**Hand-over after the visit to the regional drainage authority**

The authority maintains canal banks and flood dykes. It wants one bare rubber-track crawler chassis under its carriers, sprayers and small drill rigs, on a framework tender for about 300 a year. Its workshops add the engine, belts, deck and operator's levers.

What they need:

- Carry 1,500 kg, engine and deck included, on the frame between the tracks.
- Fully laden, climb a 30 degree bank, hold there on the running brakes, and stay parked there with the engine off and nobody at the levers.
- Take its drive from the engine's two B-section V-belts (ISO 4183): up to 50 N m at 2,400 rpm at our input. There is no electrical supply.
- At full engine speed, crawl at no more than 0.8 m/s, transfer at 1.8 m/s or more, and reverse no faster than the crawl.
- Turn round inside a 4.5 m circle on the dyke top.
- Press on the ground with no more than 30 kPa on average, laden, and clear it by 300 mm between the tracks.
- Fit a trailer bed of 2,600 x 1,850 mm, and weigh no more than 800 kg bare.
- Their steering levers multiply the hand's pull by 25. No control may need more than 200 N at the hand.

It works in mud and standing water and is hosed down afterwards. The depots have hand tools, a welder and a bearing press, but no hydraulic test bench. The tender asks for bearings and seals in standard sizes that more than one maker sells.

The ceiling price is 9,000 euros, so we should aim for a works cost near 6,500. Price carries most of the points in the award. Processes and suppliers are ours to choose.

# The design

**What a laden bank asks of the tracks**

I allow 720 kg for the chassis, so the laden machine is 2,220 kg, or 21.8 kN. On 30 degrees the slope takes 21.8 x sin 30 = 10.9 kN. With about 1.5 kN for rolling in mud, the tracks must pull 12.4 kN.

A catalogue track 280 wide, with 55 links of 90 mm, puts 1,485 mm on the ground between the end rollers. That gives 21,800 / (2 x 280 x 1,485) = 26 kPa. A 230 track on the same rollers would give 32 and fail. With a gauge of 1,360 the machine is 1,640 wide, and the contact is only 1.09 times the gauge, which helps it to turn.

**Gears or oil**

A hydrostatic drive would be easy to steer. The input gives 50 N m x 251 rad/s = 12.6 kW, and 12.4 kN at 0.71 m/s needs 8.8, so even at 75% efficiency it would climb. But it needs two geared track motors, pumps, a tank and a cooler, which I expect to take a large share of 6,500 euros, and the depots can't test them. I choose one upright gearbox at the front, with a half-shaft to each sprocket.

The sprocket has nine teeth, so a turn moves the track 810 mm. At 2,400 rpm the speed is 32.4 m/s divided by the ratio. The crawl needs at least 40.5, the transfer at most 18. Sliding gears of 19:53, 30:42 and 37:35 all fit one centre distance of 108. Behind them come 21:51, 22:61 and the final 19:46. The ratios are 45.5, 22.8 and 15.4, and a double idler gives reverse at 60.6. First gear pulls 50 x 45.5 / 0.129 = 17.6 kN before losses. Synchronised gears would change on the move, but a machine this slow can stop to shift, so I only point the tooth ends that slide into mesh.

The half-shafts are 42CrMo4. If reverse put all its 3.03 kN m into one track, the 36.5 neck would see 16T / (pi d^3) = 318 MPa of shear. The track slips before that.

**Turning without heavy levers**

A steering differential could counter-rotate, but it adds a second gear path. Pivoting about a stopped track sweeps a circle of about 3.8 m, which is enough. So each side gets a clutch and a brake.

A friction clutch must pass half of the clutch shaft's 939 N m, about what one track can grip. With 18 wet faces at 50 mm mean radius and a friction of 0.1 it needs a 5.2 kN spring. The same lever must overcome that and then press the brake with 3.4 kN to hold the bank. Through my 75 mm fork, 84 mm arm and their 25:1 lever, that is some 307 N at the hand. It fails.

Dogs need no such spring. Four dogs on each final pinion sit 7 mm deep in the centre gear, held by about 290 N. The fork draws them out, and after 9 mm the same movement closes a pack of nine sintered discs and nine steel plates. The clutch therefore always opens before the brake bites. With 310 N m on the steering shaft, 3.75 kN remains on the pack: 17 x 0.1 x 3.75 x 50 = about 320 N m, or 6 kN at the track. The hand gives 310 / 0.084 / 25 = 148 N.

Fork, shaft and arm are made for the full 200 N, which is 420 N m: 137 MPa of shear in the 25 mm shaft, about 190 at its pin holes, and some 110 of bending in the arm. Each finger of the fork then carries 2.8 kN, which bends the 11 mm neck beside the hub with 2.8 x 45 = 126 N m and twists it with 2.8 x 28 = 78. At 14 mm thick the neck would see some 480 MPa. At 17 mm it sees about 340, in 42CrMo4 quenched and tempered to yield at 600 or more.

The pockets are 36 degrees wider than the dogs, so that these drop fully home while turning. The price is about 33 mm of free track movement when the load reverses.

For parking, a sprung pawl drops into a 15-notch wheel on the intermediate shaft. The laden slope puts 10.9 x 129 / 6.71 / 57.5 = 3.6 kN on its tooth, which is 8 x 20 mm of wear steel. Even where both tracks slip, at 17.6 kN, the tooth takes 5.9 kN, which bends its root at 5,900 x 7.5 / (20 x 8^2 / 6) = 207 MPa; such steel yields above 1,000.

**Rollers, idler and frame**

Eight rollers a side carry the ground run and one carries the top. Each has two ductile iron wheels on a shaft in two 6205 bearings. The wheels straddle the track's horns. At 8,400 road wheels a year, sand casting on pattern plates suits them, with rims and bores turned.

Since the sprocket is in front, forward pull runs over the top and round the idler. Each track pulls 8.8 kN, about where it slips with half the weight on it, so the idler takes two strands, about 18.5 kN with the slack side. Its fork sits on a 60 x 60 x 4 tube that slides in a 75 mm square sleeve, set by an M24 rod and nuts. A grease cylinder with a recoil spring would swallow stones, but it costs more and needs a seal in the mud. At full extension the slide bends with 11.1 x 245 - 14.8 x 17.5 = 2,460 N m. With the thrust that is about 187 MPa, so it is S355; S235 would leave too little. The fork's arms stand outside the slide, so each twists the yoke plate behind it with (11.1 x 140 - 14.8 x 17.5) / 2 = 648 N m and bends it with 7.4 x 20 = 148. By a simple sum that ignores how short the plate is, 15 mm of S235 would see about 275 MPa and yield. The yoke is 20 mm of S355, at about 165.

The frame is sawn tube and laser-cut plate, MIG welded in a jig: no press tools, and small laser parts are tumbled instead of deburred by hand. If each of the four cross tubes took a quarter of the payload at mid-span, the lighter rear ones would see 3,680 x 1,285 / 4 = 1.2 kN m, about 75 MPa. Roller seats are bored after welding, because the welds pull them.

**One iron case for six axes**

A welded gearbox would need every seat built up from rings. Two sand-cast iron halves with walls of 7 to 8 mm bring seats, bosses and pads in one pour, and 300 pairs a year carry the patterns but not die-casting tools. Gears are 16MnCr5, hobbed and case hardened. Where a rim would stand in the hob's way, I make it apart and shrink it on.

The unit rests on three points: a foot behind each axle tube and a lug behind the case. Shims and 18 mm holes for M14 bolts take up the frame's weld distortion.

Bearings, lip seals, circlips, belts and tracks are catalogue sizes. There are no wires or hoses. A plate with three eyes anchors the buyer's control cables. The two-groove pulley, 185 across, runs at 23 m/s, which cast iron bears.

**Building and opening it**

The centre gear is pressed onto its shaft at the bench, as the shaft can't pass that force through its bearings. Gears, forks and the parking lock are built up in the right half, and meshing is tried while it is open. The left half closes on dowels and a gasket. The near bearings go on against anvils, the case is turned over, and the far side is closed. Each brake pack comes out sideways once its cover and bearing are off, without opening the case. The drive unit is lowered onto the frame and shimmed, and the tracks are levered on last with the idlers drawn in.

**Check against the note**

- Payload 1,500 kg: the cross tubes, slides and yokes hold by calculation. To be tested with strain gauges.
- Climbing 30 degrees: 17.6 kN less some 12% of losses leaves 15.5 against 12.4. The pull is met by calculation. The ground must also give a grip of 12.4 / (21.8 x cos 30) = 0.66, and how high the load may stand has to be worked out; grip in mud, and balance under a tall load, to be tested.
- Holding on the brakes: missed should one pack fail, as set out below. With both, 148 N at the hand gives 12.0 kN against 10.9, if the friction is 0.1. That is too thin a margin on a bank, so fork, shaft and arm bear the 200 N allowed at the hand, which puts 5.2 kN on each pack and gives 12.0 x 5.2 / 3.75 = 16.6 kN. To be tested.
- Parking: missed as long as a steering lever can be pulled. With the levers left alone it holds by calculation once the pawl is in; that it drops in as the second brake is eased off is to be tested. The machine may creep about 40 mm before dogs and pawl take up, or 90 if the dogs have yet to drop in. The lock acts through the steering dogs, so nobody may pull a steering lever while it is parked. A catch set by the parking lever must bar both steering arms from being pulled, yet let them fall back so that the dogs drop in. Its way from that lever to both arms, and its strength against the 200 x 25 = 5 kN of a full pull on each, have to be worked out.
- Input: two B grooves, 50 N m at 2,400 rpm. Even with three times the belts' 50 / 0.089 = 562 N on the shaft, its 25 mm journal bends at 1,690 x 48.5 / 1,534 = 53 MPa. Met; the bearings' life has to be worked out with the buyer's belt tension.
- Speeds: 0.71, 1.42 and 2.1 m/s, reverse 0.53. Met.
- Turning circle: about 3.8 m. Met on paper; the force to skid round, which I estimate at 3.6 kN on the braked track, is to be tested.
- Ground pressure: 26 kPa. Met. Clearance: 339 mm under the case. Met.
- Trailer: 2,320 mm with the idlers fully out, and 1,640 wide. Met.
- Mass: about 720 kg. Met by estimate, to be weighed.
- Hand force: 148 N for 12.0 kN of braking, 200 N for 16.6. Met for braking; the forces for drawing the dogs out under load, and for the shift and parking levers, have to be worked out and tried.
- Standard bearings and seals: met. How long the seals last in mud and water is to be tested.
- Depots: nothing needs a hydraulic test bench. Whether hand tools and a bearing press are enough to rebuild the gearbox isn't shown; it has to be tried, with the anvils it needs.
- Price: not costed, so neither the 6,500 euros nor the ceiling of 9,000 is shown; every piece has to be priced before release. The gearbox instead of hydraulics, dogs instead of large clutches, the screw tensioner and the sawn frame serve it.

One weakness stays open: without a recoil spring a stone under the track loads the slide directly. That load has to be worked out before release, and if slide or yoke can't bear it, a recoil spring must go in. The other is worse: the steering packs are the only running brakes, and should one fail on the bank, 8.3 kN is left against 10.9. A second brake must hold both tracks with the dogs in or out; its room, hand force and cost have to be worked out. On a bank it must be set before the parking lock is let go, and when parking be eased off only once the lock is on and the steering levers are back: running free over the 90 mm of creep, the machine would reach sqrt(2 x 9.81 x sin 30 x 0.09) = 0.94 m/s, and the pawl could skip its notches.

The model that follows has neither the catch nor the second brake, and I won't release it for building until both are in it.

design.py (build123d, millimetres) builds the pieces and their assembly, and ends with product, the parts list, where each made piece names the folder of its shop programs. Its other words: bodies: what moves as one, the first standing still; joins: how the copies of a body hold; joints: a tree, each at 0 in the pose drawn; stops: copies that meet at the end of a range; loops: pins that close a linkage; couples: gears, screws, belts and cables; followers: pushed along until they touch; rolls: how it runs on the floor; springs: their two ends; order: each copy with the way it comes from, and how far; show: about six seconds of the product at work; along: threaded on before the wire is fixed; carries: the load of its use; yearly: how many are made in a year; spec: the ratings, loads, sizes and flows of such a product; tools: tool points with their payload; tolerances: datums, sizes and fits that matter, by piece. Part 1 of 4:

FILE: design.py
"""Rubber-track crawler chassis with a belt-driven shift-and-steer gearbox.

X runs rearward from the sprocket axis. Pieces that lie across the machine have their Z toward its left side (-Y),
and those of the gearbox measure it from the joint of the case."""

from functools import cache, partial
from math import acos, asin, atan2, cos, degrees, dist, hypot, pi, radians, sin, sqrt, tan

from build123d import *


PRESSURE, BACKLASH = radians(20), 0.2
FIXED_PLAY, SLIDING_PLAY, TIP_PLAY = 0.06, 0.15, 0.3  # splines centre on their flanks


# ---------------------------------------------------------------- geometry
def polar(radius, angle, centre=(0, 0)):
    return centre[0] + radius * cos(radians(angle)), centre[1] + radius * sin(radians(angle))


def bearing_to(a, b):
    return degrees(atan2(b[1] - a[1], b[0] - a[0]))


def meet(a, from_a, b, from_b):
    """The point at these distances from a and b, on the right of the way from a to b."""
    span = dist(a, b)
    return polar(from_a, bearing_to(a, b) - degrees(acos((span**2 + from_a**2 - from_b**2) / (2 * span * from_a))), a)


def circle_of(count, radius, first=0, centre=(0, 0)):
    return [polar(radius, first + 360 * k / count, centre) for k in range(count)]


def rounded(corners, inset=0):
    """A face from corners (x, y, edge): edge > 0 is a radius, edge < 0 a chamfer. Anticlockwise corners may be inset."""
    runs = []
    for before, here, after in zip(corners[-1:] + corners[:-1], corners, corners[1:] + corners[:1]):
        at, edge = Vector(*here[:2]), here[2] if len(here) > 2 else 0
        come, go = (at - Vector(*before[:2])).normalized(), (Vector(*after[:2]) - at).normalized()
        turn = atan2(come.cross(go).Z, come.dot(go))
        if inset:
            at += Vector(-come.Y - go.Y, come.X + go.X) * (inset / (1 + come.dot(go)))
            edge = max(edge - inset * (1 if turn > 0 else -1), 3)
        leg = edge * tan(abs(turn) / 2) if edge > 0 else -edge
        middle = [at + (go - come).normalized() * (edge / cos(turn / 2) - edge)] if edge > 0 else []
        runs.append([at - come * leg, *middle, at + go * leg])
    edges = []
    for run, following in zip(runs, runs[1:] + runs[:1]):
        if (run[0] - run[-1]).length > 1e-6:
            edges.append(Edge.make_three_point_arc(*run) if len(run) == 3 else Edge.make_line(*run))
        if (run[-1] - following[0]).length > 1e-6:
            edges.append(Edge.make_line(run[-1], following[0]))
    return Face(Wire(edges))


def half_section(steps):
    """The half section of a round piece, from its corners (diameter, z, edge)."""
    return Plane.XZ * rounded([(step[0] / 2, *step[1:]) for step in steps])


def both_ends(steps):
    """Corners from the middle outward, repeated at the other end."""
    return [(d, -z, *edge) for d, z, *edge in reversed(steps)] + steps


def ring(bore, outside, start, end, edge=0.5):
    return [(bore, start, -edge), (outside, start, -edge), (outside, end, -edge), (bore, end, -edge)]


def rod(steps):
    """Closes the outer corners of a solid shaft on its axis."""
    return [(0, steps[0][1]), *steps, (0, steps[-1][1])]


def tube_section(width, height, wall):
    """A cold-formed hollow section, EN 10219."""
    box = lambda less: rounded([(x * (width / 2 - less), y * (height / 2 - less), 2 * wall - less) for x, y in ((-1, -1), (1, -1), (1, 1), (-1, 1))])
    return Face(box(0).outer_wire(), [box(wall).outer_wire()])


def disc(centre, diameter, z=0):
    return Face(Wire.make_circle(diameter / 2, Plane((*centre, z))))


def half_tooth(gear, radius, backlash):
    """Half the angle that an involute tooth fills at this radius."""
    module, count, shift = gear
    involute = lambda angle: tan(angle) - angle
    base = module * count / 2 * cos(PRESSURE)
    thick = module * (pi / 2 + 2 * shift * tan(PRESSURE)) - backlash
    return degrees(thick / (module * count) + involute(PRESSURE) - involute(acos(min(base / radius, 1))))


def tip(gear):
    return gear[0] * (gear[1] + 2 + 2 * gear[2])


def root(gear):
    return tip(gear) - 4.5 * gear[0]


def centres(a, b):
    return a[0] * (a[1] + b[1]) / 2


def tooth_gaps(gear, z, play=BACKLASH):
    """What the hob takes out, with a tooth on +X. The roots are round."""
    low, high, half = root(gear) / 2, tip(gear) / 2 + 0.2, 180 / gear[1]
    foot = low + (0.18 - 0.09 * max(gear[2], 0)) * gear[0]
    base = max(gear[0] * gear[1] / 2 * cos(PRESSURE), foot)
    edges, ends, flare = [], [], degrees(0.65 * abs(gear[2]) * (base - foot) / foot)
    for side in (1, -1):
        flank = [polar(r, half + side * (half_tooth(gear, r, play) + flare * (r == foot) - half)) for r in (foot, base, 0.6 * base + 0.4 * high, high)]
        edges += [Edge.make_three_point_arc(*flank[1:])] + ([Edge.make_line(*flank[:2])] if base > foot else [])
        ends.append(flank)
    edges += [Edge.make_three_point_arc(ends[0][k], polar(r, half), ends[1][k]) for k, r in ((0, low), (3, high))]
    gap = Face(Wire(edges))
    return Sketch([Pos(0, 0, z) * Rot(0, 0, 2 * half * k) * gap for k in range(gear[1])])


def spline_bore(spline):
    return tip(spline) - 3.4 * spline[0]


def broached(spline, phase=0, outside=None):
    """The broach that mates with a hobbed spline. It has full teeth: the play comes off the shaft."""
    return Rot(0, 0, phase) * (disc((0, 0), (outside or tip(spline)) + TIP_PLAY) - tooth_gaps(spline, 0, 0))


def in_mesh(driver, at, angle, gear, centre):
    """The angle at which a gear lies in mesh with one that stands at this angle."""
    line = bearing_to(at, centre)
    return (line + 180 + 180 / gear[1] + (line - angle) * driver[1] / gear[1]) % (360 / gear[1])


# ---------------------------------------------------------------- running gear
GAUGE = 1360
PITCH, TRACK_WIDTH, LINKS = 90, 280, 55
INSIDE, BACK, LUG, CORE, HORN = 14, 10, 40, 28, 50  # from the cords to the wheel path, the back, the lug tops, the core bars and the horn tips
HORN_GAP, DRIVE_HOLE, CORE_BAR, BOW = 36, 46, (32, 30, 8), 580  # core bar: length, height, corner; radius of the slopes
SPROCKET_TEETH, SPROCKET_TIP, SPROCKET_WIDTH, GAP_ANGLE = 9, 266, 28, 40
SPROCKET_PITCH_R = SPROCKET_TEETH * PITCH / (2 * pi)
WHEEL_D, IDLER_D = 180, 240
AXLE = (0, 450)
ROLLER_Z = WHEEL_D / 2 + INSIDE + LUG
ROLLER_X = (250, 470, 690, 890, 1095, 1295, 1515, 1735)
GUIDE_X = ROLLER_X[3:5]
CARRIER, IDLER = (950, 497), (1910, 430)
ROLLERS = [(x, ROLLER_Z) for x in ROLLER_X] + [CARRIER]

B6205, B6206, B6209, B6309 = (25, 52, 15, 33.6), (30, 62, 16, 40), (45, 85, 19, 58), (45, 100, 25, 62)  # ISO 15: bore, outside, width; inner ring
NJ205, B22207 = (25, 52, 15, 34.7), (35, 72, 23, 44.5)  # cylindrical and spherical rollers
BALL_JOURNAL, AXLE_JOURNAL = B6205[0] + 0.015, B6209[0] + 0.02  # ISO 286 k6 and m5, as the inner rings turn
END_FLOAT = 0.4  # beside the slip-fitted ring of each bearing of a pair, so that no nut or cover loads the balls
ROLLER_SEAL, INPUT_SEAL, IDLER_SEAL, AXLE_SEAL = (32, 52, 7), (32, 42, 7), (40, 62, 7), (55, 100, 10)  # DIN 3760
FINE = 1.5  # pitch of the shaft-end threads

HOUSING_D, HOUSING_END, HOUSING_FLAT = 70, 60.5, 31
ROLLER_SHOULDER, NOSE, HUB_IN, HUB_FACE, RIM_IN, RIM_OUT = 38, 53, 62, 85, 42, 95  # from the middle of the track
ROLLER_THREAD = (20, 87, 105)  # diameter, from, to
HOUSING_SHOULDER = ROLLER_SHOULDER - END_FLOAT
ROLLER_HOUSING = both_ends([(46, HOUSING_SHOULDER), (52, HOUSING_SHOULDER), (52, HOUSING_END, -0.7), (HOUSING_D, HOUSING_END, -1)])  # 6205 seats, bored after welding


def threaded_end(shoulder, thread):
    d, start, end = thread
    return [(shoulder, start - 4, -0.7), (d - 2.5, start - 4), (d - 2.5, start), (d, start), (d, end, -1.2)]


ROLLER_SHAFT = rod(both_ends([(31, ROLLER_SHOULDER, -0.3), (BALL_JOURNAL, ROLLER_SHOULDER), (BALL_JOURNAL, NOSE), (25, NOSE), *threaded_end(25, ROLLER_THREAD)]))
WHEEL_BORE, WHEEL_HUB_D, RIM_BORE, WHEEL_WEB, WHEEL_RIBS = 25.05, 46, 167, (66, 73), 6
WHEEL_HUB = [(WHEEL_BORE, HUB_FACE, -0.5), (WHEEL_BORE, HUB_IN, -0.5), (WHEEL_HUB_D, HUB_IN)]
WHEEL_SLEEVE = ring(WHEEL_BORE, ROLLER_SEAL[0], NOSE, HUB_IN)  # the seal runs on it
HUB_EDGE = 1  # cast on the road wheel's hub, which lies too deep in the rim to be chamfered in the lathe
ROAD_WHEEL = [*WHEEL_HUB[:2], (WHEEL_HUB_D, HUB_IN, -HUB_EDGE), (48, WHEEL_WEB[0], 3), (164, WHEEL_WEB[0], 4), (RIM_BORE, RIM_IN), (WHEEL_D, RIM_IN, -1), (WHEEL_D, RIM_OUT, -1),
              (RIM_BORE, RIM_OUT), (164, WHEEL_WEB[1], 4), (48, WHEEL_WEB[1], 3), (WHEEL_HUB_D, HUB_FACE, -HUB_EDGE)]
GUIDE_RIM = 64
GUIDE_WHEEL = [*WHEEL_HUB, (48, 66, 3), (74, 66, 3), (76, RIM_IN), (WHEEL_D, RIM_IN, -1), (WHEEL_D, GUIDE_RIM, -1), (RIM_BORE, GUIDE_RIM), (165, 52, 3),
               (90, 52, 3), (88, 75, 3), (48, 75, 3), (WHEEL_HUB_D, HUB_FACE)]

IDLER_RIM, IDLER_HUB, IDLER_SHOULDER, FORK_IN, FORK_PLATE = 14, 39, 14, 42, 12
IDLER_SEAT = B6206[1] - 0.02  # N7, as the outer ring turns
IDLER_WHEEL = both_ends([(54, IDLER_SHOULDER), (IDLER_SEAT, IDLER_SHOULDER), (IDLER_SEAT, IDLER_HUB, -0.7), (82, IDLER_HUB), (85, 5, 5), (208, 5, 4), (210, IDLER_RIM),
                         (IDLER_D, IDLER_RIM, -1.5)])
IDLER_THREAD, IDLER_END = (20, 56, 74), 24
IDLER_JOURNAL = (IDLER_SHOULDER - END_FLOAT, IDLER_SHOULDER + B6206[2] + END_FLOAT)  # the nuts clamp the sleeves on the axle, and leave the inner rings free
IDLER_AXLE = rod(both_ends([(37, IDLER_JOURNAL[0], -0.3), (30, IDLER_JOURNAL[0]), (30, IDLER_JOURNAL[1], -0.3), (IDLER_END, IDLER_JOURNAL[1]), *threaded_end(IDLER_END, IDLER_THREAD)]))
IDLER_SLEEVE = ring(IDLER_END + 0.1, 40, IDLER_JOURNAL[1], FORK_IN, 0.3)

# ---------------------------------------------------------------- frame
BEAM, RAIL, FILLER, LEG = (70, 50, 4), (60, 40, 4), (70, 40, 4), (30, 40, 3)  # tubes: in the side view, across, wall
FRONT_TUBE, BRACE, SLIDE = (80, 100, 5), (60, 60, 4), (60, 60, 4)
SLEEVE = (75, 75, 6.5)  # the slide prises at its ends, and it joins the rear cross tubes to the side frame
CAP, VENT = 4, 6
BEAM_LOW = ROLLER_Z + HOUSING_FLAT
BEAM_TOP = BEAM_LOW + BEAM[0]
RAIL_LOW = BEAM_TOP + FILLER[0]
RAIL_TOP = RAIL_LOW + RAIL[0]
DECK = RAIL_TOP + FRONT_TUBE[0]
FRAME_FRONT, FRAME_REAR, REAR_RAKE = 164, 1800, 15
WINDOWS = (455, 1505)
POST_X = (790, 1148)
LEG_SPREAD, SEAT = 39, (116, 44, 8)
LEG_LENGTH = CARRIER[1] - HOUSING_FLAT - SEAT[2] - RAIL_TOP
FRONT_TUBE_X = [FRAME_FRONT + FRONT_TUBE[1] * (k + 0.5) for k in (0, 1)]
FRONT_TUBE_LENGTH = GAUGE + RAIL[1] - 2 * CAP
BRACE_X, BRACE_ANGLE = 515, 45
BRACE_REACH = BRACE_X - FRAME_FRONT - 2 * FRONT_TUBE[1]
REAR_TUBE_X = (1610, 1660)
SLIDE_Z = RAIL_TOP + SLEEVE[0] / 2
SLEEVE_X, SLIDE_X, YOKE_PLATE = (1520, 1715), (1418, 1760), 20
TENSION_X, TENSION_PLATE, TENSION_ROD, TENSION_NUT = 1277, 25, 235, 21.5
TENSION_RANGE, TENSION_PITCH = (SLEEVE_X[1] - SLIDE_X[1], 50), 3
TENSION_SLOT = (34, 26)  # high enough for the slide to tip in its sleeve without bending the rod
TENSION_HEIGHT = SLIDE_Z - RAIL_TOP + 31
GUIDE_BAR = 12
FOOT_AT, FOOT, PAD_PLATE, FOOT_PLATE = (FRAME_FRONT + FRONT_TUBE[1], 480), (190, 120), 20, 13
FOOT_BOLTS = [(x, y) for x in (-70, 0, 70) for y in (-20, 20)]
SHIM, SHIMS, FOOT_HOLE = 1, 2, 18  # none to four shims under a foot, and wide holes, take up the pull of the frame's welds
FOOT_WASHER, MOUNT_WASHER = (15, 28, 2.5), (13, 37, 3)  # ISO 7089, ISO 7093: bore, outside, thickness
FOOT_TOP = DECK + PAD_PLATE + SHIMS * SHIM + FOOT_PLATE
CHEEK_PLATE, CHEEK_SPREAD, CHEEK_TOP = 12, 45, 115  # deepest at the foot's front edge, where the track's pull bends it most
MOUNT, LUG_ROOT, MOUNT_PLATE, MOUNT_HOLE = (208, 486), (195, 499), 8, 16


def rear_end(z):
    return FRAME_REAR - (z - BEAM_LOW) * tan(radians(REAR_RAKE))


# Cut list: tube, length, mitre at the start, mitre at the end
BEAM_CUT = (BEAM, rear_end(BEAM_LOW + BEAM[0] / 2) - FRAME_FRONT, 0, -REAR_RAKE)
RAIL_CUT = (RAIL, rear_end(RAIL_LOW + RAIL[0] / 2) - FRAME_FRONT, 0, -REAR_RAKE)
FRONT_FILLER_CUT = (FILLER, WINDOWS[0] - FRAME_FRONT - CAP)
REAR_FILLER_CUT = (FILLER, rear_end(BEAM_TOP + FILLER[0] / 2) - WINDOWS[1] - CAP, 0, -REAR_RAKE)
POST_CUT, LEG_CUT = (RAIL, FILLER[0]), (LEG, LEG_LENGTH)
FRONT_TUBE_CUT, REAR_TUBE_CUT = (FRONT_TUBE, FRONT_TUBE_LENGTH), (BEAM, GAUGE - SLEEVE[1])
BRACE_CUT = (BRACE, BRACE_REACH / cos(radians(BRACE_ANGLE)), BRACE_ANGLE, -BRACE_ANGLE)
SLEEVE_CUT, SLIDE_CUT = (SLEEVE, SLEEVE_X[1] - SLEEVE_X[0]), (SLIDE, SLIDE_X[1] - SLIDE_X[0])

# ---------------------------------------------------------------- gear train
LOW, SECOND_DRIVER, THIRD_DRIVER = (3, 19, 0), (3, 30, 0), (3, 37, 0)  # module, teeth, shift
FIRST, SECOND, THIRD = (3, 53, 0), (3, 42, 0), (3, 35, 0)
REVERSE_IN, REVERSE_OUT = (3, 28, 0), (3, 21, 0)
COUNTER_PINION, INTER_WHEEL, INTER_PINION, CENTRE = (3, 21, 0.3), (3, 51, -0.3), (3, 22, 0.5), (3, 61, -0.5)
DOG_PINION, FINAL = (4, 19, 0.6), (4, 46, -0.6)
SPLINE, AXLE_SPLINE, INTER_SPLINE = (1.5, 20, 0), (1.5, 27, 0), (1, 43, 0)

INPUT = (196, 850)
COUNTER = polar(centres(LOW, FIRST), 235, INPUT)
CLUTCH = polar(centres(DOG_PINION, FINAL), 53, AXLE)
INTER = meet(CLUTCH, centres(INTER_PINION, CENTRE), COUNTER, centres(COUNTER_PINION, INTER_WHEEL))
REVERSE = meet(COUNTER, centres(FIRST, REVERSE_OUT), INPUT, centres(LOW, REVERSE_IN))

CLUTCH_ANGLE = in_mesh(FINAL, AXLE, 0, DOG_PINION, CLUTCH)
INTER_ANGLE = in_mesh(CENTRE, CLUTCH, CLUTCH_ANGLE, INTER_PINION, INTER)
COUNTER_ANGLE = in_mesh(INTER_WHEEL, INTER, INTER_ANGLE, COUNTER_PINION, COUNTER)


def reverse_error(angle):
    """How far the reverse idler's teeth miss the gaps of the low gear when the input shaft stands at this angle."""
    idler = in_mesh(FIRST, COUNTER, in_mesh(LOW, INPUT, angle, FIRST, COUNTER), REVERSE_OUT, REVERSE)
    return abs((idler - in_mesh(LOW, INPUT, angle, REVERSE_IN, REVERSE) + 180 / REVERSE_IN[1]) % (360 / REVERSE_IN[1]) - 180 / REVERSE_IN[1])


INPUT_ANGLE = min((k / 50 for k in range(1000)), key=reverse_error)
FIRST_ANGLE, SECOND_ANGLE, THIRD_ANGLE = (in_mesh(a, INPUT, INPUT_ANGLE, b, COUNTER) for a, b in ((LOW, FIRST), (SECOND_DRIVER, SECOND), (THIRD_DRIVER, THIRD)))
REVERSE_ANGLE = in_mesh(FIRST, COUNTER, FIRST_ANGLE, REVERSE_OUT, REVERSE)
FIRST_PHASE, SECOND_PHASE, THIRD_PHASE = (COUNTER_ANGLE - a for a in (FIRST_ANGLE, SECOND_ANGLE, THIRD_ANGLE))

STACK, HUB_D, SHIFT = 78, 44, 18  # half the room between the bearings; gear hubs; stroke from neutral
FIRST_FACE, SECOND_FACE, THIRD_FACE, REVERSE_FACE = (-76, -60), (-14, 2), (60, 76), (-40, -24)
LOW_FACE, SECOND_DRIVER_FACE, THIRD_DRIVER_FACE = (-58, -42), (4, 20), (42, 58)  # in neutral
COUNTER_PINION_FACE, INTER_WHEEL_FACE, INTER_PINION_FACE, CENTRE_FACE = (15, 37), (16, 36), (-15, 15), (-14, 14)
DOG_FACE, FINAL_FACE = (16, 48), (17, 47)
GROOVE, GROOVE_D = (29, 39), 42
SPACER_LENGTH, INTER_HUB = 36, 56
POINT_DEPTH, POINT_FOOT = 5.2, 1.5  # teeth that slide into mesh are pointed: depth of the vee in each gap, its start above the root
COLLAR_SEAT, CLUSTER_SEAT, REVERSE_SEAT, SHRINK_FIT = 38, 48, 50, 0.05  # what would stand in the hob's way is made apart and shrunk on


def gear_blank(outside, face, hub, bore=spline_bore(SPLINE), hub_d=HUB_D):
    left = [(hub_d, hub[0], -0.5), (hub_d, face[0])] if hub[0] < face[0] else []
    right = [(hub_d, face[1]), (hub_d, hub[1], -0.5)] if hub[1] > face[1] else []
    return [(bore, hub[0], -0.5), *left, (outside, face[0], -1), (outside, face[1], -1), *right, (bore, hub[1], -0.5)]


FIRST_GEAR = gear_blank(tip(FIRST), FIRST_FACE, (-STACK, SECOND_FACE[0] - SPACER_LENGTH))
SECOND_GEAR = gear_blank(tip(SECOND), SECOND_FACE, (SECOND_FACE[0], COUNTER_PINION_FACE[0]))
THIRD_GEAR = gear_blank(tip(THIRD), THIRD_FACE, (COUNTER_PINION_FACE[1], STACK))
COUNTER_PINION_GEAR = gear_blank(tip(COUNTER_PINION), COUNTER_PINION_FACE, COUNTER_PINION_FACE)
INTER_WHEEL_GEAR = gear_blank(tip(INTER_WHEEL), INTER_WHEEL_FACE, (INTER_PINION_FACE[1], INTER_WHEEL_FACE[1]), spline_bore(INTER_SPLINE), INTER_HUB)
INTER_PINION_GEAR = gear_blank(tip(INTER_PINION), INTER_PINION_FACE, INTER_PINION_FACE, spline_bore(INTER_SPLINE))
SPACER = ring(spline_bore(SPLINE), 42, 0, SPACER_LENGTH)
COLLAR_END = 3 - GROOVE[0]
LOW_GEAR = gear_blank(tip(LOW), LOW_FACE, (LOW_FACE[0], COLLAR_END), hub_d=COLLAR_SEAT + SHRINK_FIT)
SHIFT_COLLAR = [(COLLAR_SEAT, LOW_FACE[1], -0.5), (49, LOW_FACE[1], -0.5), (49, -GROOVE[1]), (GROOVE_D, -GROOVE[1]), (GROOVE_D, -GROOVE[0]), (49, -GROOVE[0]), (49, COLLAR_END, -0.5),
                (COLLAR_SEAT, COLLAR_END, -0.5)]
CLUSTER = [(spline_bore(SPLINE), SECOND_DRIVER_FACE[0], -0.5), (tip(SECOND_DRIVER), SECOND_DRIVER_FACE[0], -1), (tip(SECOND_DRIVER), SECOND_DRIVER_FACE[1], -1),
           (70, SECOND_DRIVER_FACE[1]), (70, GROOVE[0]), (GROOVE_D + 10, GROOVE[0]), (GROOVE_D + 10, GROOVE[1]), (CLUSTER_SEAT + SHRINK_FIT, GROOVE[1]),
           (CLUSTER_SEAT + SHRINK_FIT, THIRD_DRIVER_FACE[1], -0.5), (spline_bore(SPLINE), THIRD_DRIVER_FACE[1], -0.5)]
CLUSTER_RING = gear_blank(tip(THIRD_DRIVER), THIRD_DRIVER_FACE, (GROOVE[1], THIRD_DRIVER_FACE[1]), CLUSTER_SEAT, 70)
NEEDLES, NEEDLE_WASHER = (20, 26, 20), (20, 35, 1)  # DIN 5405: bore, outside, width
NEEDLE_BORE, REVERSE_HUB = NEEDLES[1] + 0.03, (FIRST_FACE[0] - 1, REVERSE_FACE[1])  # the shrunk ring closes the bore by 0.01
NEEDLES_AT = (REVERSE_HUB[0], REVERSE_HUB[1] - NEEDLES[2])
REVERSE_GEAR = [(NEEDLE_BORE, REVERSE_HUB[0], -0.5), (36, REVERSE_HUB[0], -0.5), (36, FIRST_FACE[0]), (tip(REVERSE_OUT), FIRST_FACE[0], -1), (tip(REVERSE_OUT), FIRST_FACE[1], -1),
                (54, FIRST_FACE[1]), (54, REVERSE_FACE[0]), (REVERSE_SEAT + SHRINK_FIT, REVERSE_FACE[0]), (REVERSE_SEAT + SHRINK_FIT, REVERSE_HUB[1], -0.5), (NEEDLE_BORE, REVERSE_HUB[1], -0.5)]
REVERSE_RING = gear_blank(tip(REVERSE_IN), REVERSE_FACE, REVERSE_FACE, REVERSE_SEAT)
NEEDLE_SPACER = ring(21, NEEDLES[1] - 0.2, NEEDLES_AT[0] + NEEDLES[2], NEEDLES_AT[1], 0.3)
PIN_END, PIN_SEAT = 87, 18
RACE = (REVERSE_HUB[0] - NEEDLE_WASHER[2] - 0.2, REVERSE_HUB[1] + NEEDLE_WASHER[2] + 0.2)
OIL_BORE, OIL_END, OIL_CATCH, OIL_FEED = 8, -2, -8, sum(REVERSE_HUB) / 2  # splash falls into a funnel on top of the pin, and runs through it to the needles
REVERSE_PIN = rod([(PIN_SEAT + 0.04, -PIN_END, -1), (PIN_SEAT + 0.04, RACE[0]), (NEEDLES[0], RACE[0], -0.3), (NEEDLES[0], RACE[1]), (28, RACE[1], -0.3), (28, 10, -1), (20, 10), (20, 77, -0.3),
                   (PIN_SEAT - 0.14, 77), (PIN_SEAT - 0.14, PIN_END, -1)])
JOURNAL_END = STACK + B6205[2]
GEAR_SHAFT = rod(both_ends([(tip(SPLINE), STACK, -1), (BALL_JOURNAL, STACK), (BALL_JOURNAL, JOURNAL_END, -1)]))
INTER_GROOVE, INTER_SPLINE_END = (42.5, INTER_WHEEL_FACE[1], INTER_WHEEL_FACE[1] + 1.85), 42  # DIN 471
INTER_JOURNAL = NJ205[0] + 0.02
INTER_SHAFT = rod(both_ends([(tip(INTER_SPLINE), INTER_GROOVE[1]), INTER_GROOVE[:2], INTER_GROOVE[::2], (tip(INTER_SPLINE), INTER_GROOVE[2]), (tip(INTER_SPLINE), INTER_SPLINE_END, -0.5),
                             (40, INTER_SPLINE_END), (40, STACK - 3, -1), (33, STACK - 3), (33, STACK, -0.3), (INTER_JOURNAL, STACK), (INTER_JOURNAL, JOURNAL_END, -1)]))
PULLEY_D, PULLEY_AT, PULLEY_WIDTH, PULLEY_KEY = 185, 112, 44, (8, 7, 32)  # key: DIN 6885 A
KEY_AT, KEY_DEPTH, KEYWAY_TOP = PULLEY_AT + PULLEY_WIDTH / 2 - 1, 4, 25 / 2 + 3.3
INPUT_THREAD = (20, PULLEY_AT + PULLEY_WIDTH + 2, PULLEY_AT + PULLEY_WIDTH + 21)
INPUT_SHAFT = rod([(BALL_JOURNAL, -JOURNAL_END, -1), *both_ends([(tip(SPLINE), STACK, -1), (BALL_JOURNAL, STACK)]), (BALL_JOURNAL, JOURNAL_END), (25, JOURNAL_END), *threaded_end(25, INPUT_THREAD)])
CENTRE_HOLE = 3.5  # deep, 60 degrees
INPUT_SLEEVE = ring(25.05, 32, JOURNAL_END, PULLEY_AT)
BELT_GROOVES = [corner for z in (12.5, 31.5) for corner in ((PULLEY_D, z - 8.1, -0.5), (PULLEY_D - 29, z - 3.7), (PULLEY_D - 29, z + 3.7), (PULLEY_D, z + 8.1, -0.5))]  # ISO 4183, section B, 34 degrees
PULLEY_DISH = {-1: [(58, 0, -0.5), (60, 24, 4), (134, 24, 4), (136, 0, -1)], 1: [(62, PULLEY_WIDTH, -0.5), (64, 33, 4), (126, 33, 4), (128, PULLEY_WIDTH, -1)]}  # each side of the web, from hub to rim
PULLEY = [(25.03, 0, -0.5), *PULLEY_DISH[-1], (PULLEY_D, 0, -1), *BELT_GROOVES, (PULLEY_D, PULLEY_WIDTH, -1), *PULLEY_DISH[1][::-1], (25.03, PULLEY_WIDTH, -0.5)]

# ---------------------------------------------------------------- side clutches and brakes
CLUTCH_BORE, CLUTCH_NECK, CLUTCH_STROKE = 53, 50, 9
DOGS, DOG_WIDTH, DOG_END, DOG_D, DOG_CHAMFER = 4, 14, 7, (56, 70.5), 0.8
DOG_PLAY, POCKET_REACH, POCKET_CORNER = 36, 42, 4.5  # the pockets are so many degrees wider than the dogs, which go fully home at top speed
RELEASE_RING, RELEASE_BEARING = (85, 110, 5.75), (85, 110, 4)  # DIN 5405: bore, outside, width
PRESSURE_FLANGE, SNAP_RING, SNAP_AT = (74, 80), (76, 81.5, 1.9), 78  # flange: from, to; snap ring: bore, outside, thickness
RELEASE_AT = PRESSURE_FLANGE[0] - RELEASE_BEARING[2] - RELEASE_RING[2]
DISCS, DISC_D, DISC_BORE, LINING_BORE, DISC_THICK, LINING, STEEL_THICK = 9, 114, 73, 85, 2, 0.4, 1.2  # 17 wet faces: 320 N m at 0.8 MPa and a friction of 0.1
EARS, EAR_RADIUS, EAR_SLOT = 6, 54.5, 16
STUB_D = 79  # the pinion's teeth run on, turned down to this, and carry the discs
PACK_AT, PACK_PITCH = PRESSURE_FLANGE[1] + CLUTCH_STROKE, DISC_THICK + STEEL_THICK
PACK_END = PACK_AT + DISCS * PACK_PITCH
SLEEVE_END, SPRING_START, SPRING_END, SPRING_ROOM, CLUTCH_STEP, CLUTCH_SHOULDER = 118, 78, 124, 64, 126, 130
CLUTCH_SPRING = (5, 62, SPRING_END - SPRING_START)  # wire, outside, fitted length
CLUTCH_COILS = (3.5, 76)  # active coils, free length
WEB_HOLES = circle_of(DOGS, 62, 180 / DOGS)
CENTRE_GEAR = gear_blank(tip(CENTRE), CENTRE_FACE, CENTRE_FACE, CLUTCH_BORE)
CLUTCH_SEAT, CLUTCH_RUN, CLUTCH_JOURNAL, CLUTCH_COLLAR = CLUTCH_BORE + SHRINK_FIT, CLUTCH_BORE - 0.08, B22207[0] + 0.02, (DOG_D[0] - 0.5, 0.5 - DOG_FACE[0])
CLUTCH_ENDS = both_ends([(CLUTCH_RUN, SPRING_START - 4), (CLUTCH_NECK, SPRING_START), (CLUTCH_NECK, CLUTCH_STEP, -0.3), (CLUTCH_JOURNAL, CLUTCH_STEP), (CLUTCH_JOURNAL, CLUTCH_SHOULDER + B22207[2], -1)])
CLUTCH_SHAFT = rod([*CLUTCH_ENDS[:5], (CLUTCH_RUN, CLUTCH_COLLAR[1]), CLUTCH_COLLAR, (CLUTCH_COLLAR[0], CENTRE_FACE[0]), (CLUTCH_SEAT, CENTRE_FACE[0]), (CLUTCH_SEAT, CENTRE_FACE[1]),
                    (CLUTCH_RUN, CENTRE_FACE[1]), *CLUTCH_ENDS[5:]])
DOG_GEAR = [(CLUTCH_BORE, DOG_FACE[0], -0.5), (DOG_D[0], DOG_FACE[0]), (DOG_D[0], DOG_END), (DOG_D[1], DOG_END), (DOG_D[1], DOG_FACE[0]), (tip(DOG_PINION), DOG_FACE[0], -1),
            (tip(DOG_PINION), DOG_FACE[1]), (STUB_D, DOG_FACE[1]), (STUB_D, SNAP_AT), (SNAP_RING[0], SNAP_AT), (SNAP_RING[0], SNAP_AT + 2), (STUB_D, SNAP_AT + 2),
            (STUB_D, SLEEVE_END, -0.5), (SPRING_ROOM, SLEEVE_END, -0.5), (SPRING_ROOM, SPRING_START), (CLUTCH_BORE, SPRING_START, -0.3)]
PLATE_HUB, RELEASE_CLIP = RELEASE_BEARING[0] - 0.1, (83, 88, 1.5)  # the clip keeps the release bearing on the hub: bore, outside, thickness
CLIP_AT = (RELEASE_AT - RELEASE_CLIP[2] - 0.3, RELEASE_AT - 0.2)
PRESSURE_PLATE = [(DISC_BORE, DOG_FACE[1], -0.5), (PLATE_HUB, DOG_FACE[1], -0.5), (PLATE_HUB, CLIP_AT[0]), (RELEASE_CLIP[0], CLIP_AT[0]), (RELEASE_CLIP[0], CLIP_AT[1]), (PLATE_HUB, CLIP_AT[1]),
                  (PLATE_HUB, PRESSURE_FLANGE[0]), (DISC_D, PRESSURE_FLANGE[0], -0.5), (DISC_D, PRESSURE_FLANGE[1], -0.5), (LINING_BORE, PRESSURE_FLANGE[1]), (LINING_BORE, SNAP_AT), (DISC_BORE, SNAP_AT)]
FRICTION_DISC = both_ends([(DISC_BORE, DISC_THICK / 2 - LINING), (LINING_BORE, DISC_THICK / 2 - LINING), (LINING_BORE, DISC_THICK / 2), (DISC_D, DISC_THICK / 2)])
THRUST_WASHER = (CLUTCH_NECK + 0.4, CLUTCH_SPRING[1], CLUTCH_STEP - SPRING_END)  # it slips while the pinion is braked: bore, outside, thickness
SPRING_SEAT = [(B22207[0] + 0.1, CLUTCH_STEP, -0.3), (CLUTCH_SPRING[1], CLUTCH_STEP, -0.3), (CLUTCH_SPRING[1], CLUTCH_SHOULDER - 0.6), (44, CLUTCH_SHOULDER - 0.6), (44, CLUTCH_SHOULDER),
               (B22207[0] + 0.1, CLUTCH_SHOULDER, -0.3)]
STEER_W, STEER_ARM, STEER_D, STEER_TAIL = 57, 75, 25, 20  # the fork's shaft: from the joint, lever to the clutch, diameter, and that of its rear end
STEER_Z = CLUTCH[1] + STEER_ARM
FINGERS, FORK_HUB, FORK_HALF, FORK_YOKE, FORK_PLAY = (47.5, 59), 38, 28, (-12, 5), 1.2
FORK_PIN, FORK_PINS, FORK_PAD, CROWN = (8, 35), (-14, 14), 6, 20  # pads: from the plane of the shaft, radius
FREE_PLAY = RELEASE_AT - STEER_W - FORK_PAD
STEER_ANGLE = degrees(atan2(CROWN - FORK_PAD, STEER_ARM) + asin((FREE_PLAY + CLUTCH_STROKE + FORK_PAD - CROWN) / hypot(CROWN - FORK_PAD, STEER_ARM)))
STEER_X, ARM_PLATE, ARM_EYE, ARM_TAIL, ARM_TOP = (-62, 125), 12, (86, 9), 42, 21
WELD_LAND = 10  # the shaft stands so far out of its arm, for an 8 mm fillet weld all round
ARM_ANGLE, REST_PIN, STEER_SEAL = bearing_to((0, 0), ARM_EYE), (8, 24), (25, 35, 7)  # seal: DIN 3760
REST_AT = polar(REST_PIN[0] / 2, ARM_ANGLE + 90, polar(6 - ARM_TAIL, ARM_ANGLE, (STEER_W, STEER_Z)))  # the arm's tail rests under this pin: from the joint, height
STEER_STEP = CLUTCH[0] + FORK_HALF - STEER_X[0]
STEER_SHAFT = rod([(STEER_D - 0.06, 0, -0.5), (STEER_D - 0.06, STEER_STEP, -1), (STEER_TAIL - 0.06, STEER_STEP), (STEER_TAIL - 0.06, STEER_X[1] - STEER_X[0], -1)])

# ---------------------------------------------------------------- parking lock
PARK, PARK_D, PARK_THROW, PARK_LEVER = (272, 728), 16, 5, (-56, 78)  # lever: angle, length
PARK_OFF, PARK_SWING, PARK_EYE = 325, 102, (PARK_LEVER[1] - 3, 6.2)  # where the eccentric points when off; eye for the buyer's rod: from the shaft, diameter
STOP_RADIUS, STOP_PIN = 19.5, (6, 20)
PARK_STOP = polar(STOP_RADIUS, PARK_LEVER[0] + 180 + PARK_SWING / 2, PARK)
PARK_WHEEL_D, NOTCHES, NOTCH_PLAY, NOTCH_DEPTH, NOTCH_CORNER = 120, 15, 8, 10, 4.2  # each notch is so many degrees wider than the pawl's tooth
PAWL_Z, PAWL_ANGLE, PAWL_ARM, PAWL_TOOTH = (-INTER_WHEEL_FACE[1], -16), 76, 58, (8, 5)  # where it meets the wheel; from its pivot to its tooth; tooth: width, depth in the notch
PARK_PHASE = INTER_ANGLE - PAWL_ANGLE
PARK_WHEEL = gear_blank(PARK_WHEEL_D, PAWL_Z, (PAWL_Z[0], INTER_PINION_FACE[0]), spline_bore(INTER_SPLINE), INTER_HUB)
PAWL_PIVOT = polar(PAWL_ARM, PAWL_ANGLE - 90, polar((PARK_WHEEL_D - PAWL_TOOTH[1]) / 2, PAWL_ANGLE, INTER))
ECCENTRIC_D, ECCENTRIC_COLLAR, ECCENTRIC_PIN, ECCENTRIC_END = 32, 40, -9, -3
ECCENTRIC_AT, ECCENTRIC_ON = (polar(PARK_THROW, PARK_OFF + swing, PARK) for swing in (0, PARK_SWING))
ECCENTRIC = rod([(ECCENTRIC_D, PAWL_Z[0], -0.5), (ECCENTRIC_D, PAWL_Z[1] + 0.5), (ECCENTRIC_COLLAR, PAWL_Z[1] + 0.5, -0.5), (ECCENTRIC_COLLAR, ECCENTRIC_END, -0.5)])
TAIL_ANGLE = 25  # when off, the pawl's tail lies along the floor of the case's bulge
ECCENTRIC_HIGH = dist(PAWL_PIVOT, ECCENTRIC_AT) * sin(radians(bearing_to(PAWL_PIVOT, ECCENTRIC_AT) - TAIL_ANGLE))
PAWL_SWING = bearing_to(PAWL_PIVOT, ECCENTRIC_ON) - degrees(asin(ECCENTRIC_HIGH / dist(PAWL_PIVOT, ECCENTRIC_ON))) - TAIL_ANGLE
PAWL_TAIL, PAWL_BORE, PAWL_SHANK = (72, -24, ECCENTRIC_HIGH - ECCENTRIC_D / 2), 18, (16, 64)  # tail: end, underside, top; the pin's shank: diameter, from the joint
PARK_BOSS, PARK_SPOT = {1: 60, -1: 0.2 - PAWL_Z[0]}, 36  # spot faces in each half: from the joint, diameter
PAWL_PIN = rod([(PAWL_SHANK[0] + 0.04, -PAWL_SHANK[1], -1), (PAWL_SHANK[0] + 0.04, -PARK_BOSS[-1]), (PAWL_BORE - 0.08, -PARK_BOSS[-1]), (PAWL_BORE - 0.08, PAWL_Z[1] + 0.5),
                (24, PAWL_Z[1] + 0.5), (24, PAWL_Z[1] + 4, -0.5)])
PARK_RING, LEAD_IN, PARK_LEVER_Z = (PARK_D - 3.2, 86, 88.6), 1, (96.5, 108.5)
PARK_SHAFT = rod([(PARK_D - 0.06, -72, -1), (PARK_D - 0.06, ECCENTRIC_END), (20, ECCENTRIC_END, -0.5), (20, PARK_BOSS[1] - 0.2, -0.5), (PARK_D - 0.06, PARK_BOSS[1] - 0.2),
                  (PARK_D - 0.06, PARK_RING[1]), PARK_RING[:2], PARK_RING[::2], (PARK_D - 0.06, PARK_RING[2]), (PARK_D - 0.06, PARK_LEVER_Z[1] + 1, -1)])
PARK_SPRING, PARK_COILS = (1.5, 9.5, 23), (9, 32)  # one under the pawl's tail, one behind the lever's ball
PAWL_POCKET, PAWL_SCREW = (36, -10, 12), (12, 10)  # pocket: along the tail, floor, diameter
PAWL_SPRING_TOP = polar(PAWL_POCKET[1], TAIL_ANGLE + 90, polar(PAWL_POCKET[0] + 1, TAIL_ANGLE, PAWL_PIVOT))
PAWL_PLUG = (polar(PARK_SPRING[2] + PAWL_SCREW[1], TAIL_ANGLE - 90, PAWL_SPRING_TOP), TAIL_ANGLE - 90, sum(PAWL_Z) / 2)
PARK_BALL, BALL_RADIUS, BALL_HOLE = 10, 19, 6  # the ball drops into a hole of the lever at each end of its swing
BALL_HOLES = [polar(BALL_RADIUS, way * PARK_SWING / 2) for way in (1, -1)]
BALL_AT, BALL_W = polar(BALL_RADIUS, PARK_LEVER[0] + PARK_SWING / 2, PARK), PARK_LEVER_Z[0] - sqrt(PARK_BALL**2 - BALL_HOLE**2) / 2
BALL_FLOOR = BALL_W - sqrt(PARK_BALL**2 - (PARK_SPRING[1] - 2 * PARK_SPRING[0]) ** 2) / 2 - PARK_SPRING[2]

# ---------------------------------------------------------------- gear change
TOWER, TOWER_ANGLE, TOWER_D, TOWER_PCD, SOCKET_HEIGHT = (303, 887), 33, 68, 56, 14
BALL_D, LEVER_IN, LEVER_OUT, LEVER_D, TIP_D = 32, 54, 96, 13, 14
GATE, RAIL_AT, RAIL_D, INTERLOCK_AT = 11.5, (-34, 29), 14, -38  # along and across the lever
GATE_RIB, GATE_SLOT, GATE_FLOOR, FORK_THICK = (-44, -31, 4.6), TIP_D + 0.5, 19.8, 9.6
FORK_AT, FORK_MOUTH = sum(GROOVE) / 2, {1: 207, -1: 262}
PRONG_GAP = 2.5  # the low fork's rear prong passes the reverse idler's teeth by so much
DETENT_BALL, DETENT_DEPTH, DETENT_BOSS, DETENT_SCREW = 6, 1.2, 32, 8
DETENT_WIRE, DETENT_COIL, DETENT_COILS = 0.9, 5.8, (6, 16.5)
DETENT_FLANK, DETENT_ROOT = 40, 1.5  # vee grooves in the rails: slope, radius
DETENT_SEAT = RAIL_D / 2 - DETENT_DEPTH + DETENT_BALL / 2
DETENT_APEX = DETENT_SEAT - DETENT_BALL / 2 / cos(radians(DETENT_FLANK))
SPRING_FOOT = DETENT_SEAT + sqrt((DETENT_BALL / 2) ** 2 - (DETENT_COIL / 2 - DETENT_WIRE) ** 2)
DETENT_SPRING = (DETENT_WIRE, DETENT_COIL, DETENT_BOSS - DETENT_SCREW - SPRING_FOOT)
LOW_DETENT, HIGH_DETENT = 242, 100  # from the lever's direction
TOWER_SCREWS = [polar(TOWER_PCD / 2, angle) for angle in (60, -60, 120, -120)]  # across the machine, across the lever
LEVER_SOCKET = [(37.1, 0), (TOWER_D, 0, -0.5), (TOWER_D, SOCKET_HEIGHT, -1), (27.2, SOCKET_HEIGHT), (26.1, 9.5)]  # its mouth stops the lever just past each gear


def by_tower(along, across=0):
    return polar(across, TOWER_ANGLE + 90, polar(along, TOWER_ANGLE, TOWER))


LOW_RAIL, HIGH_RAIL, INTERLOCK = by_tower(RAIL_AT[0], -RAIL_AT[1]), by_tower(*RAIL_AT), by_tower(INTERLOCK_AT)

# ---------------------------------------------------------------- case and axles
GASKET, WALL, ROOM, SIDE, BOSS_FACE, COVER_FACE, STOCK, DRAFT = 0.5, 8, 79, 86, 88, 96, 2.5, 1.2
PAD_FACE = COVER_FACE - GASKET
AXLE_FLOAT = 1.5  # beside the 6209, since the 6309 locates the half-shaft
SPIGOT = JOURNAL_END + END_FLOAT - COVER_FACE
CASE = [(-107, 343, 106), (46, 343, 106), (218, 528, 30), (247, 668, 10), (318, 701, 42), (*by_tower(-1, -38), 6), (*by_tower(-1, 38), 6), (205, 957, 14), (82, 880, 14),
        (38, 785, 10), (16, 765, 12), (8, 680, 60), (-22, 622, 20), (-30, 553, 6), (-107, 517, 106)]
CASE_BOLTS = [(-106, 468), (-62, 362), (63, 361), (140, 440), (227, 556), (250, 665), (322, 735), (320, 816), (204, 945), (80, 881), (36, 787), (-1, 668)]
INNER_BOLTS, BRACKET_BOLTS, DOWELS = CASE_BOLTS[7:9], CASE_BOLTS[9:11], [(12, 752), (101, 399)]
BOSS_D, SPOT_FACE, DOWEL, BRACKET_PLATE = 25, 28, (10, 24), 6
DOWEL_DEPTH, DOWEL_LINE, DOWEL_SLOT = DOWEL[1] / 2 + 2, bearing_to(*DOWELS), (2, 17)  # the left half has a slot for the lower dowel: play, depth
BUMPS, BUMP_D, BUMP_FACE = (LOW_RAIL, HIGH_RAIL, REVERSE), 30, PAD_FACE - 1
LEVER_WINDOW = (32, 22, 16)  # across the lever, from the joint, through the wall
CASE_RIBS = [((19, 696), (92, 716)), ((92, 716), (174, 696)), ((174, 696), (234, 662)), ((-100, 440), (-70, 443))]
PULLEY_SIDE_RIBS = [((84, 866), (60, 796)), ((88, 866), (108, 800)), ((27, 762), (20, 698))]
FRONT_BLOCK = (-38, 556, 652)  # face, from, to
TOP_PAD = ((166, 930), (201, 952), 12)  # raised, at the top of the sloping roof
SEAM, SEAM_BAND = [*CASE[:2], (120, 423, 3), (-30, 553, 3), CASE[-1]], (4, 7)  # a band round the joint of the lower bulge: height, from the joint
COVER_D, COVER_PCD, COVER_PLATE = 86, 68, 8
COVERS = [(INPUT, 80), (COUNTER, 55), (INTER, 180)]  # centre, first bolt
TO_AXLE = bearing_to(CLUTCH, AXLE)
BRAKE_COVER_D, BRAKE_PCD, BRAKE_FLATS, BRAKE_BORE, BRAKE_PLATE, BRAKE_BOLTS = 174, 156, (73, -73), 132, 10, (40, 90, 140, 220, 270, 320)
FLANGE_D, FLANGE_PCD, FLANGE_FLAT, FLANGE_PLATE, FLANGE_BOLTS = 156, 128, 55, 14, (60, 120, 180, 240, 300)
FRONT_PLUG, DRAIN_PLUG, BREATHER = ((FRONT_BLOCK[0], 572), 180, 22), ((-4, 343), 270, 40), ((240, 939), 63, 45)  # place, direction, from the joint
LEVEL_PLUG = ((235, 612), -12, 22)  # the intermediate gear dips 30 deep, and throws oil up to the change gears
OIL_PLUGS = (FRONT_PLUG, DRAIN_PLUG, LEVEL_PLUG)
MOUNT_W = BOSS_FACE + MOUNT_WASHER[2]  # washers pack the gap between the case and each bracket
PLUG_D, BOND_GAP = 16, 0.03  # pins that nothing shuts in are bonded with retaining compound
PLUG_LEAD, PLUG_MOUTH = 2, 22.5  # the drill starts so far off the drafted wall, where the countersink of an oil plug's hole is so wide
COUNTERSUNK = [(*polar(PLUG_LEAD, angle, at), w) for at, angle, w in OIL_PLUGS]
BEARING_COVER = [(0, 1), (45, 1), (45, SPIGOT), (51.95, SPIGOT, -0.5), (51.95, 0), (COVER_D, 0, -0.5), (COVER_D, COVER_PLATE, -1), (50, COVER_PLATE), (46, 12), (0, 12)]
SEAL_COVER = [(36, 5), (36, -1), (45, -1), (45, SPIGOT), (51.95, SPIGOT, -0.5), (51.95, 0), (COVER_D, 0, -0.5), (COVER_D, COVER_PLATE, -1), (50, COVER_PLATE), (50, 12, -0.5),
              (INPUT_SEAL[1], 12, -0.5), (INPUT_SEAL[1], 5)]
BRAKE_SEAT = (CLUTCH_SHOULDER - COVER_FACE, CLUTCH_SHOULDER + B22207[2] + END_FLOAT - COVER_FACE)

BRAKE_SPIGOT, PACK_ROOM, PACK_SEAT = BRAKE_BORE - 0.12, DISC_D + 2, (PRESSURE_FLANGE[1] - COVER_FACE, PACK_END - COVER_FACE)
STUB_ROOM = STUB_D + 3  # the pinion goes on into this bore, with 3 mm in hand for wear
BRAKE_COVER = [(0, 61), (62, 61), (62, BRAKE_SEAT[1]), (B22207[1], BRAKE_SEAT[1]), (B22207[1], BRAKE_SEAT[0], -0.7), (STUB_ROOM, BRAKE_SEAT[0]), (STUB_ROOM, PACK_SEAT[1]),
               (PACK_ROOM, PACK_SEAT[1]), (PACK_ROOM, PACK_SEAT[0], -0.7), (BRAKE_SPIGOT, PACK_SEAT[0], -0.7), (BRAKE_SPIGOT, 0), (BRAKE_COVER_D, 0, -0.5),
               (BRAKE_COVER_D, BRAKE_PLATE, -0.5), (135, BRAKE_PLATE), (135, BRAKE_PLATE + STOCK), (134, 31, 6), (94, 35, 6), (91, 68, 6), (0, 68)]
AXLE_TUBE, TUBE_END, INNER_BEARING, OUTER_BEARING, SPROCKET_HUB = (88.9, 6), 572, 72, 598, 25
AXLE_LIP = (76, 66)  # the case's shoulder behind the 6209: bore, from the joint
TUBE_PILOT, CHEEK_HOLE = 74.5, 89.85  # they pass on any tube within EN 10219; a mandrel aligns the ends for welding, and they are machined after it
TUBE_LENGTH = TUBE_END - COVER_FACE - FLANGE_PLATE
FLANGE_SPIGOT, SPIGOT_D = INNER_BEARING + B6209[2] + AXLE_FLOAT - COVER_FACE, B6209[1] - 0.05
AXLE_FLANGE = [(62, -2), (76, -2), (76, FLANGE_SPIGOT), (SPIGOT_D, FLANGE_SPIGOT, -0.7), (SPIGOT_D, 0), (FLANGE_D, 0, -0.5), (FLANGE_D, FLANGE_PLATE, -1), (TUBE_PILOT, FLANGE_PLATE),
               (TUBE_PILOT, FLANGE_PLATE + 8, -1), (62, FLANGE_PLATE + 8, -0.5)]
BOSS_SEAT = OUTER_BEARING - TUBE_END
BOSS_GROOVE = (103.5, BOSS_SEAT + B6309[2], BOSS_SEAT + B6309[2] + 3.15)  # DIN 472
AXLE_BOSS = [(62, -8, -0.5), (TUBE_PILOT, -8, -1), (TUBE_PILOT, 0), (118, 0, -6), (118, 66, -1), (100, 66, -1), (100, BOSS_GROOVE[2]), BOSS_GROOVE[::2], BOSS_GROOVE[:2],
             (100, BOSS_GROOVE[1]), (100, BOSS_SEAT), (88, BOSS_SEAT), (88, BOSS_SEAT - 4), (62, BOSS_SEAT - 4)]
FINAL_HUB = (14, 62)
FINAL_GEAR = gear_blank(tip(FINAL), FINAL_FACE, FINAL_HUB, spline_bore(AXLE_SPLINE), 60)
HUB_START = GAUGE / 2 - SPROCKET_HUB
AXLE_THREAD = (30, HUB_START + 2 * SPROCKET_HUB + 2, HUB_START + 2 * SPROCKET_HUB + 23)
AXLE_SPLINES = ((8, 49), (HUB_START + 12, AXLE_THREAD[1] - 4))
CLIP_LAND, CLIP_GROOVE = 42, (39.5, FINAL_HUB[0] - 1.85, FINAL_HUB[0])  # DIN 471: the end that the ring goes over, and its groove
HALF_SHAFT = rod([(CLIP_LAND, AXLE_SPLINES[0][0], -1), (CLIP_LAND, CLIP_GROOVE[1]), CLIP_GROOVE[:2], CLIP_GROOVE[::2], (tip(AXLE_SPLINE), CLIP_GROOVE[2]),
                  (tip(AXLE_SPLINE), AXLE_SPLINES[0][1]), (36.5, AXLE_SPLINES[0][1]), (36.5, FINAL_HUB[1]), (AXLE_JOURNAL, FINAL_HUB[1], (tip(AXLE_SPLINE) - AXLE_JOURNAL) / 2),
                  (AXLE_JOURNAL, INNER_BEARING + B6209[2]), (52, INNER_BEARING + B6209[2], -0.5), (52, OUTER_BEARING, -0.5), (AXLE_JOURNAL, OUTER_BEARING), (AXLE_JOURNAL, OUTER_BEARING + B6309[2]),
                  (45, OUTER_BEARING + B6309[2]), (45, HUB_START - 1, -0.75), (36.5, HUB_START - 1), (36.5, AXLE_SPLINES[1][0]),
                  (tip(AXLE_SPLINE), AXLE_SPLINES[1][0]), *threaded_end(tip(AXLE_SPLINE), AXLE_THREAD)])
AXLE_SLEEVE = ring(45.05, 55, OUTER_BEARING + B6309[2], HUB_START, 0.8)
SPROCKET_BOSS = both_ends([(spline_bore(AXLE_SPLINE), SPROCKET_HUB, -0.5), (76, SPROCKET_HUB), (78, SPROCKET_WIDTH / 2, 5), (92, SPROCKET_WIDTH / 2), (92, 5)])


# ---------------------------------------------------------------- track, bought
def track_path():
    """The line of the cords, anticlockwise from the top of the sprocket, as arcs (centre, radius, first angle, last angle). The stiff rubber bows out on both slopes."""
    bow = lambda a, b: (meet(b[0], BOW - b[1], a[0], BOW - a[1]), BOW)
    sprocket, idler = (AXLE, SPROCKET_PITCH_R), (IDLER, IDLER_D / 2 + CORE)
    first, last, carrier = ((ROLLERS[k], WHEEL_D / 2 + INSIDE) for k in (0, -2, -1))
    rounds = [sprocket, bow(sprocket, first), first, last, bow(last, idler), idler, carrier]
    leave = [bearing_to(a, b) - degrees(acos(round((r - s) / dist(a, b), 9))) for (a, r), (b, s) in zip(rounds, rounds[1:] + rounds[:1])]
    return [(at, r, leave[k - 1], leave[k - 1] + (leave[k] - leave[k - 1]) % 360) for k, (at, r) in enumerate(rounds)]


def track_loop(out):
    arcs = [[polar(r + out, angle, at) for angle in (a, (a + b) / 2, b)] for at, r, a, b in track_path()]
    straights = [Edge.make_line(arc[2], following[0]) for arc, following in zip(arcs, arcs[1:] + arcs[:1]) if dist(arc[2], following[0]) > 1]
    return Wire([Edge.make_three_point_arc(*arc) for arc in arcs] + straights)


def track_links(phase):
    """A place at each link, with Y pointing out of the loop; phase 0 is at the core bars and 0.5 between them."""
    path, spans = track_path(), []
    for (at, r, a, b), (to, s, _, _) in zip(path, path[1:] + path[:1]):
        spans += [(r * radians(b - a), lambda run, at=at, r=r, a=a: (polar(r, a + degrees(run / r), at), a + degrees(run / r))),
                  (dist(polar(r, b, at), polar(s, b, to)), lambda run, at=at, r=r, b=b: (polar(run, b + 90, polar(r, b, at)), b))]
    length, places = sum(span for span, _ in spans), []
    for link in range(LINKS):
        run = (SPROCKET_PITCH_R * radians(180 - path[0][2] % 360) + (link + phase) * length / LINKS) % length
        for span, place in spans:
            if run <= span:
                point, outward = place(run)
                places.append(Pos(*point) * Rot(0, 0, outward - 90))
                break
            run -= span
    return places


def track_link():
    """A tread lug, the core bar under it and its two guide horns."""
    half, gap = TRACK_WIDTH / 2, HORN_GAP / 2
    slice_at = lambda z, base, top, high: Pos(0, 0, z) * rounded([(-base, BACK - 7), (base, BACK - 7), (top, high), (-top, high)])
    lug = [(half - 1, 24, 20, BACK + 2), (half - 9, 25, 10, LUG), (62, 27, 14, LUG), (34, 21, 10, LUG - 1), (gap + 2, 19, 9, LUG - 5)]
    level = lambda y, long, near, far: Face(Wire.make_polygon([(-long, y, near), (long, y, near), (long, y, far), (-long, y, far)]))
    with BuildPart() as link:
        loft([slice_at(-z, *rest) for z, *rest in lug] + [slice_at(z, *rest) for z, *rest in reversed(lug)], ruled=True)
        extrude(Pos(0, CORE_BAR[1] / 2 - CORE) * rounded(oblong(*CORE_BAR)), gap + 8, both=True)
        for side in (1, -1):
            loft([level(6 - INSIDE, 21, side * gap, side * (gap + 21)), level(-HORN, 8, side * (gap + 5), side * (gap + 16))])
    return link.part


def make_track():
    with BuildPart() as track:
        extrude(Face(track_loop(BACK), [track_loop(-INSIDE)]), TRACK_WIDTH / 2, both=True)
        with Locations(*track_links(0.5)):
            Box(DRIVE_HOLE, 60, HORN_GAP - 2, mode=Mode.SUBTRACT)
        link = track_link()
        add([place * link for place in track_links(0)])
        split(bisect_by=Plane.XZ, keep=Keep.BOTTOM)
    return track.part


# ---------------------------------------------------------------- shapes that several pieces share
def turned(steps):
    with BuildPart() as piece:
        revolve(half_section(steps), Axis.Z)
    return piece.part


def coil(wire, outside, length):
    return turned(ring(outside - 2 * wire, outside, 0, length, 0))


def sawn(size, length, start=0, end=0):
    """A length of tube along Z; the mitres lean across its first size."""
    with BuildPart() as piece:
        extrude(Pos(0, 0, -100) * tube_section(*size), length + 200, dir=(0, 0, 1))
        split(bisect_by=Plane((0, 0, 0), z_dir=(-tan(radians(start)), 0, 1)))
        split(bisect_by=Plane((0, 0, length), z_dir=(tan(radians(end)), 0, -1)))
    return piece.part


def plate(corners, thickness, holes=()):
    with BuildPart() as piece:
        extrude(rounded(corners), thickness, dir=(0, 0, 1))
        for x, y, diameter in holes:
            with Locations((x, y, thickness)):
                Hole(diameter / 2)
    return piece.part
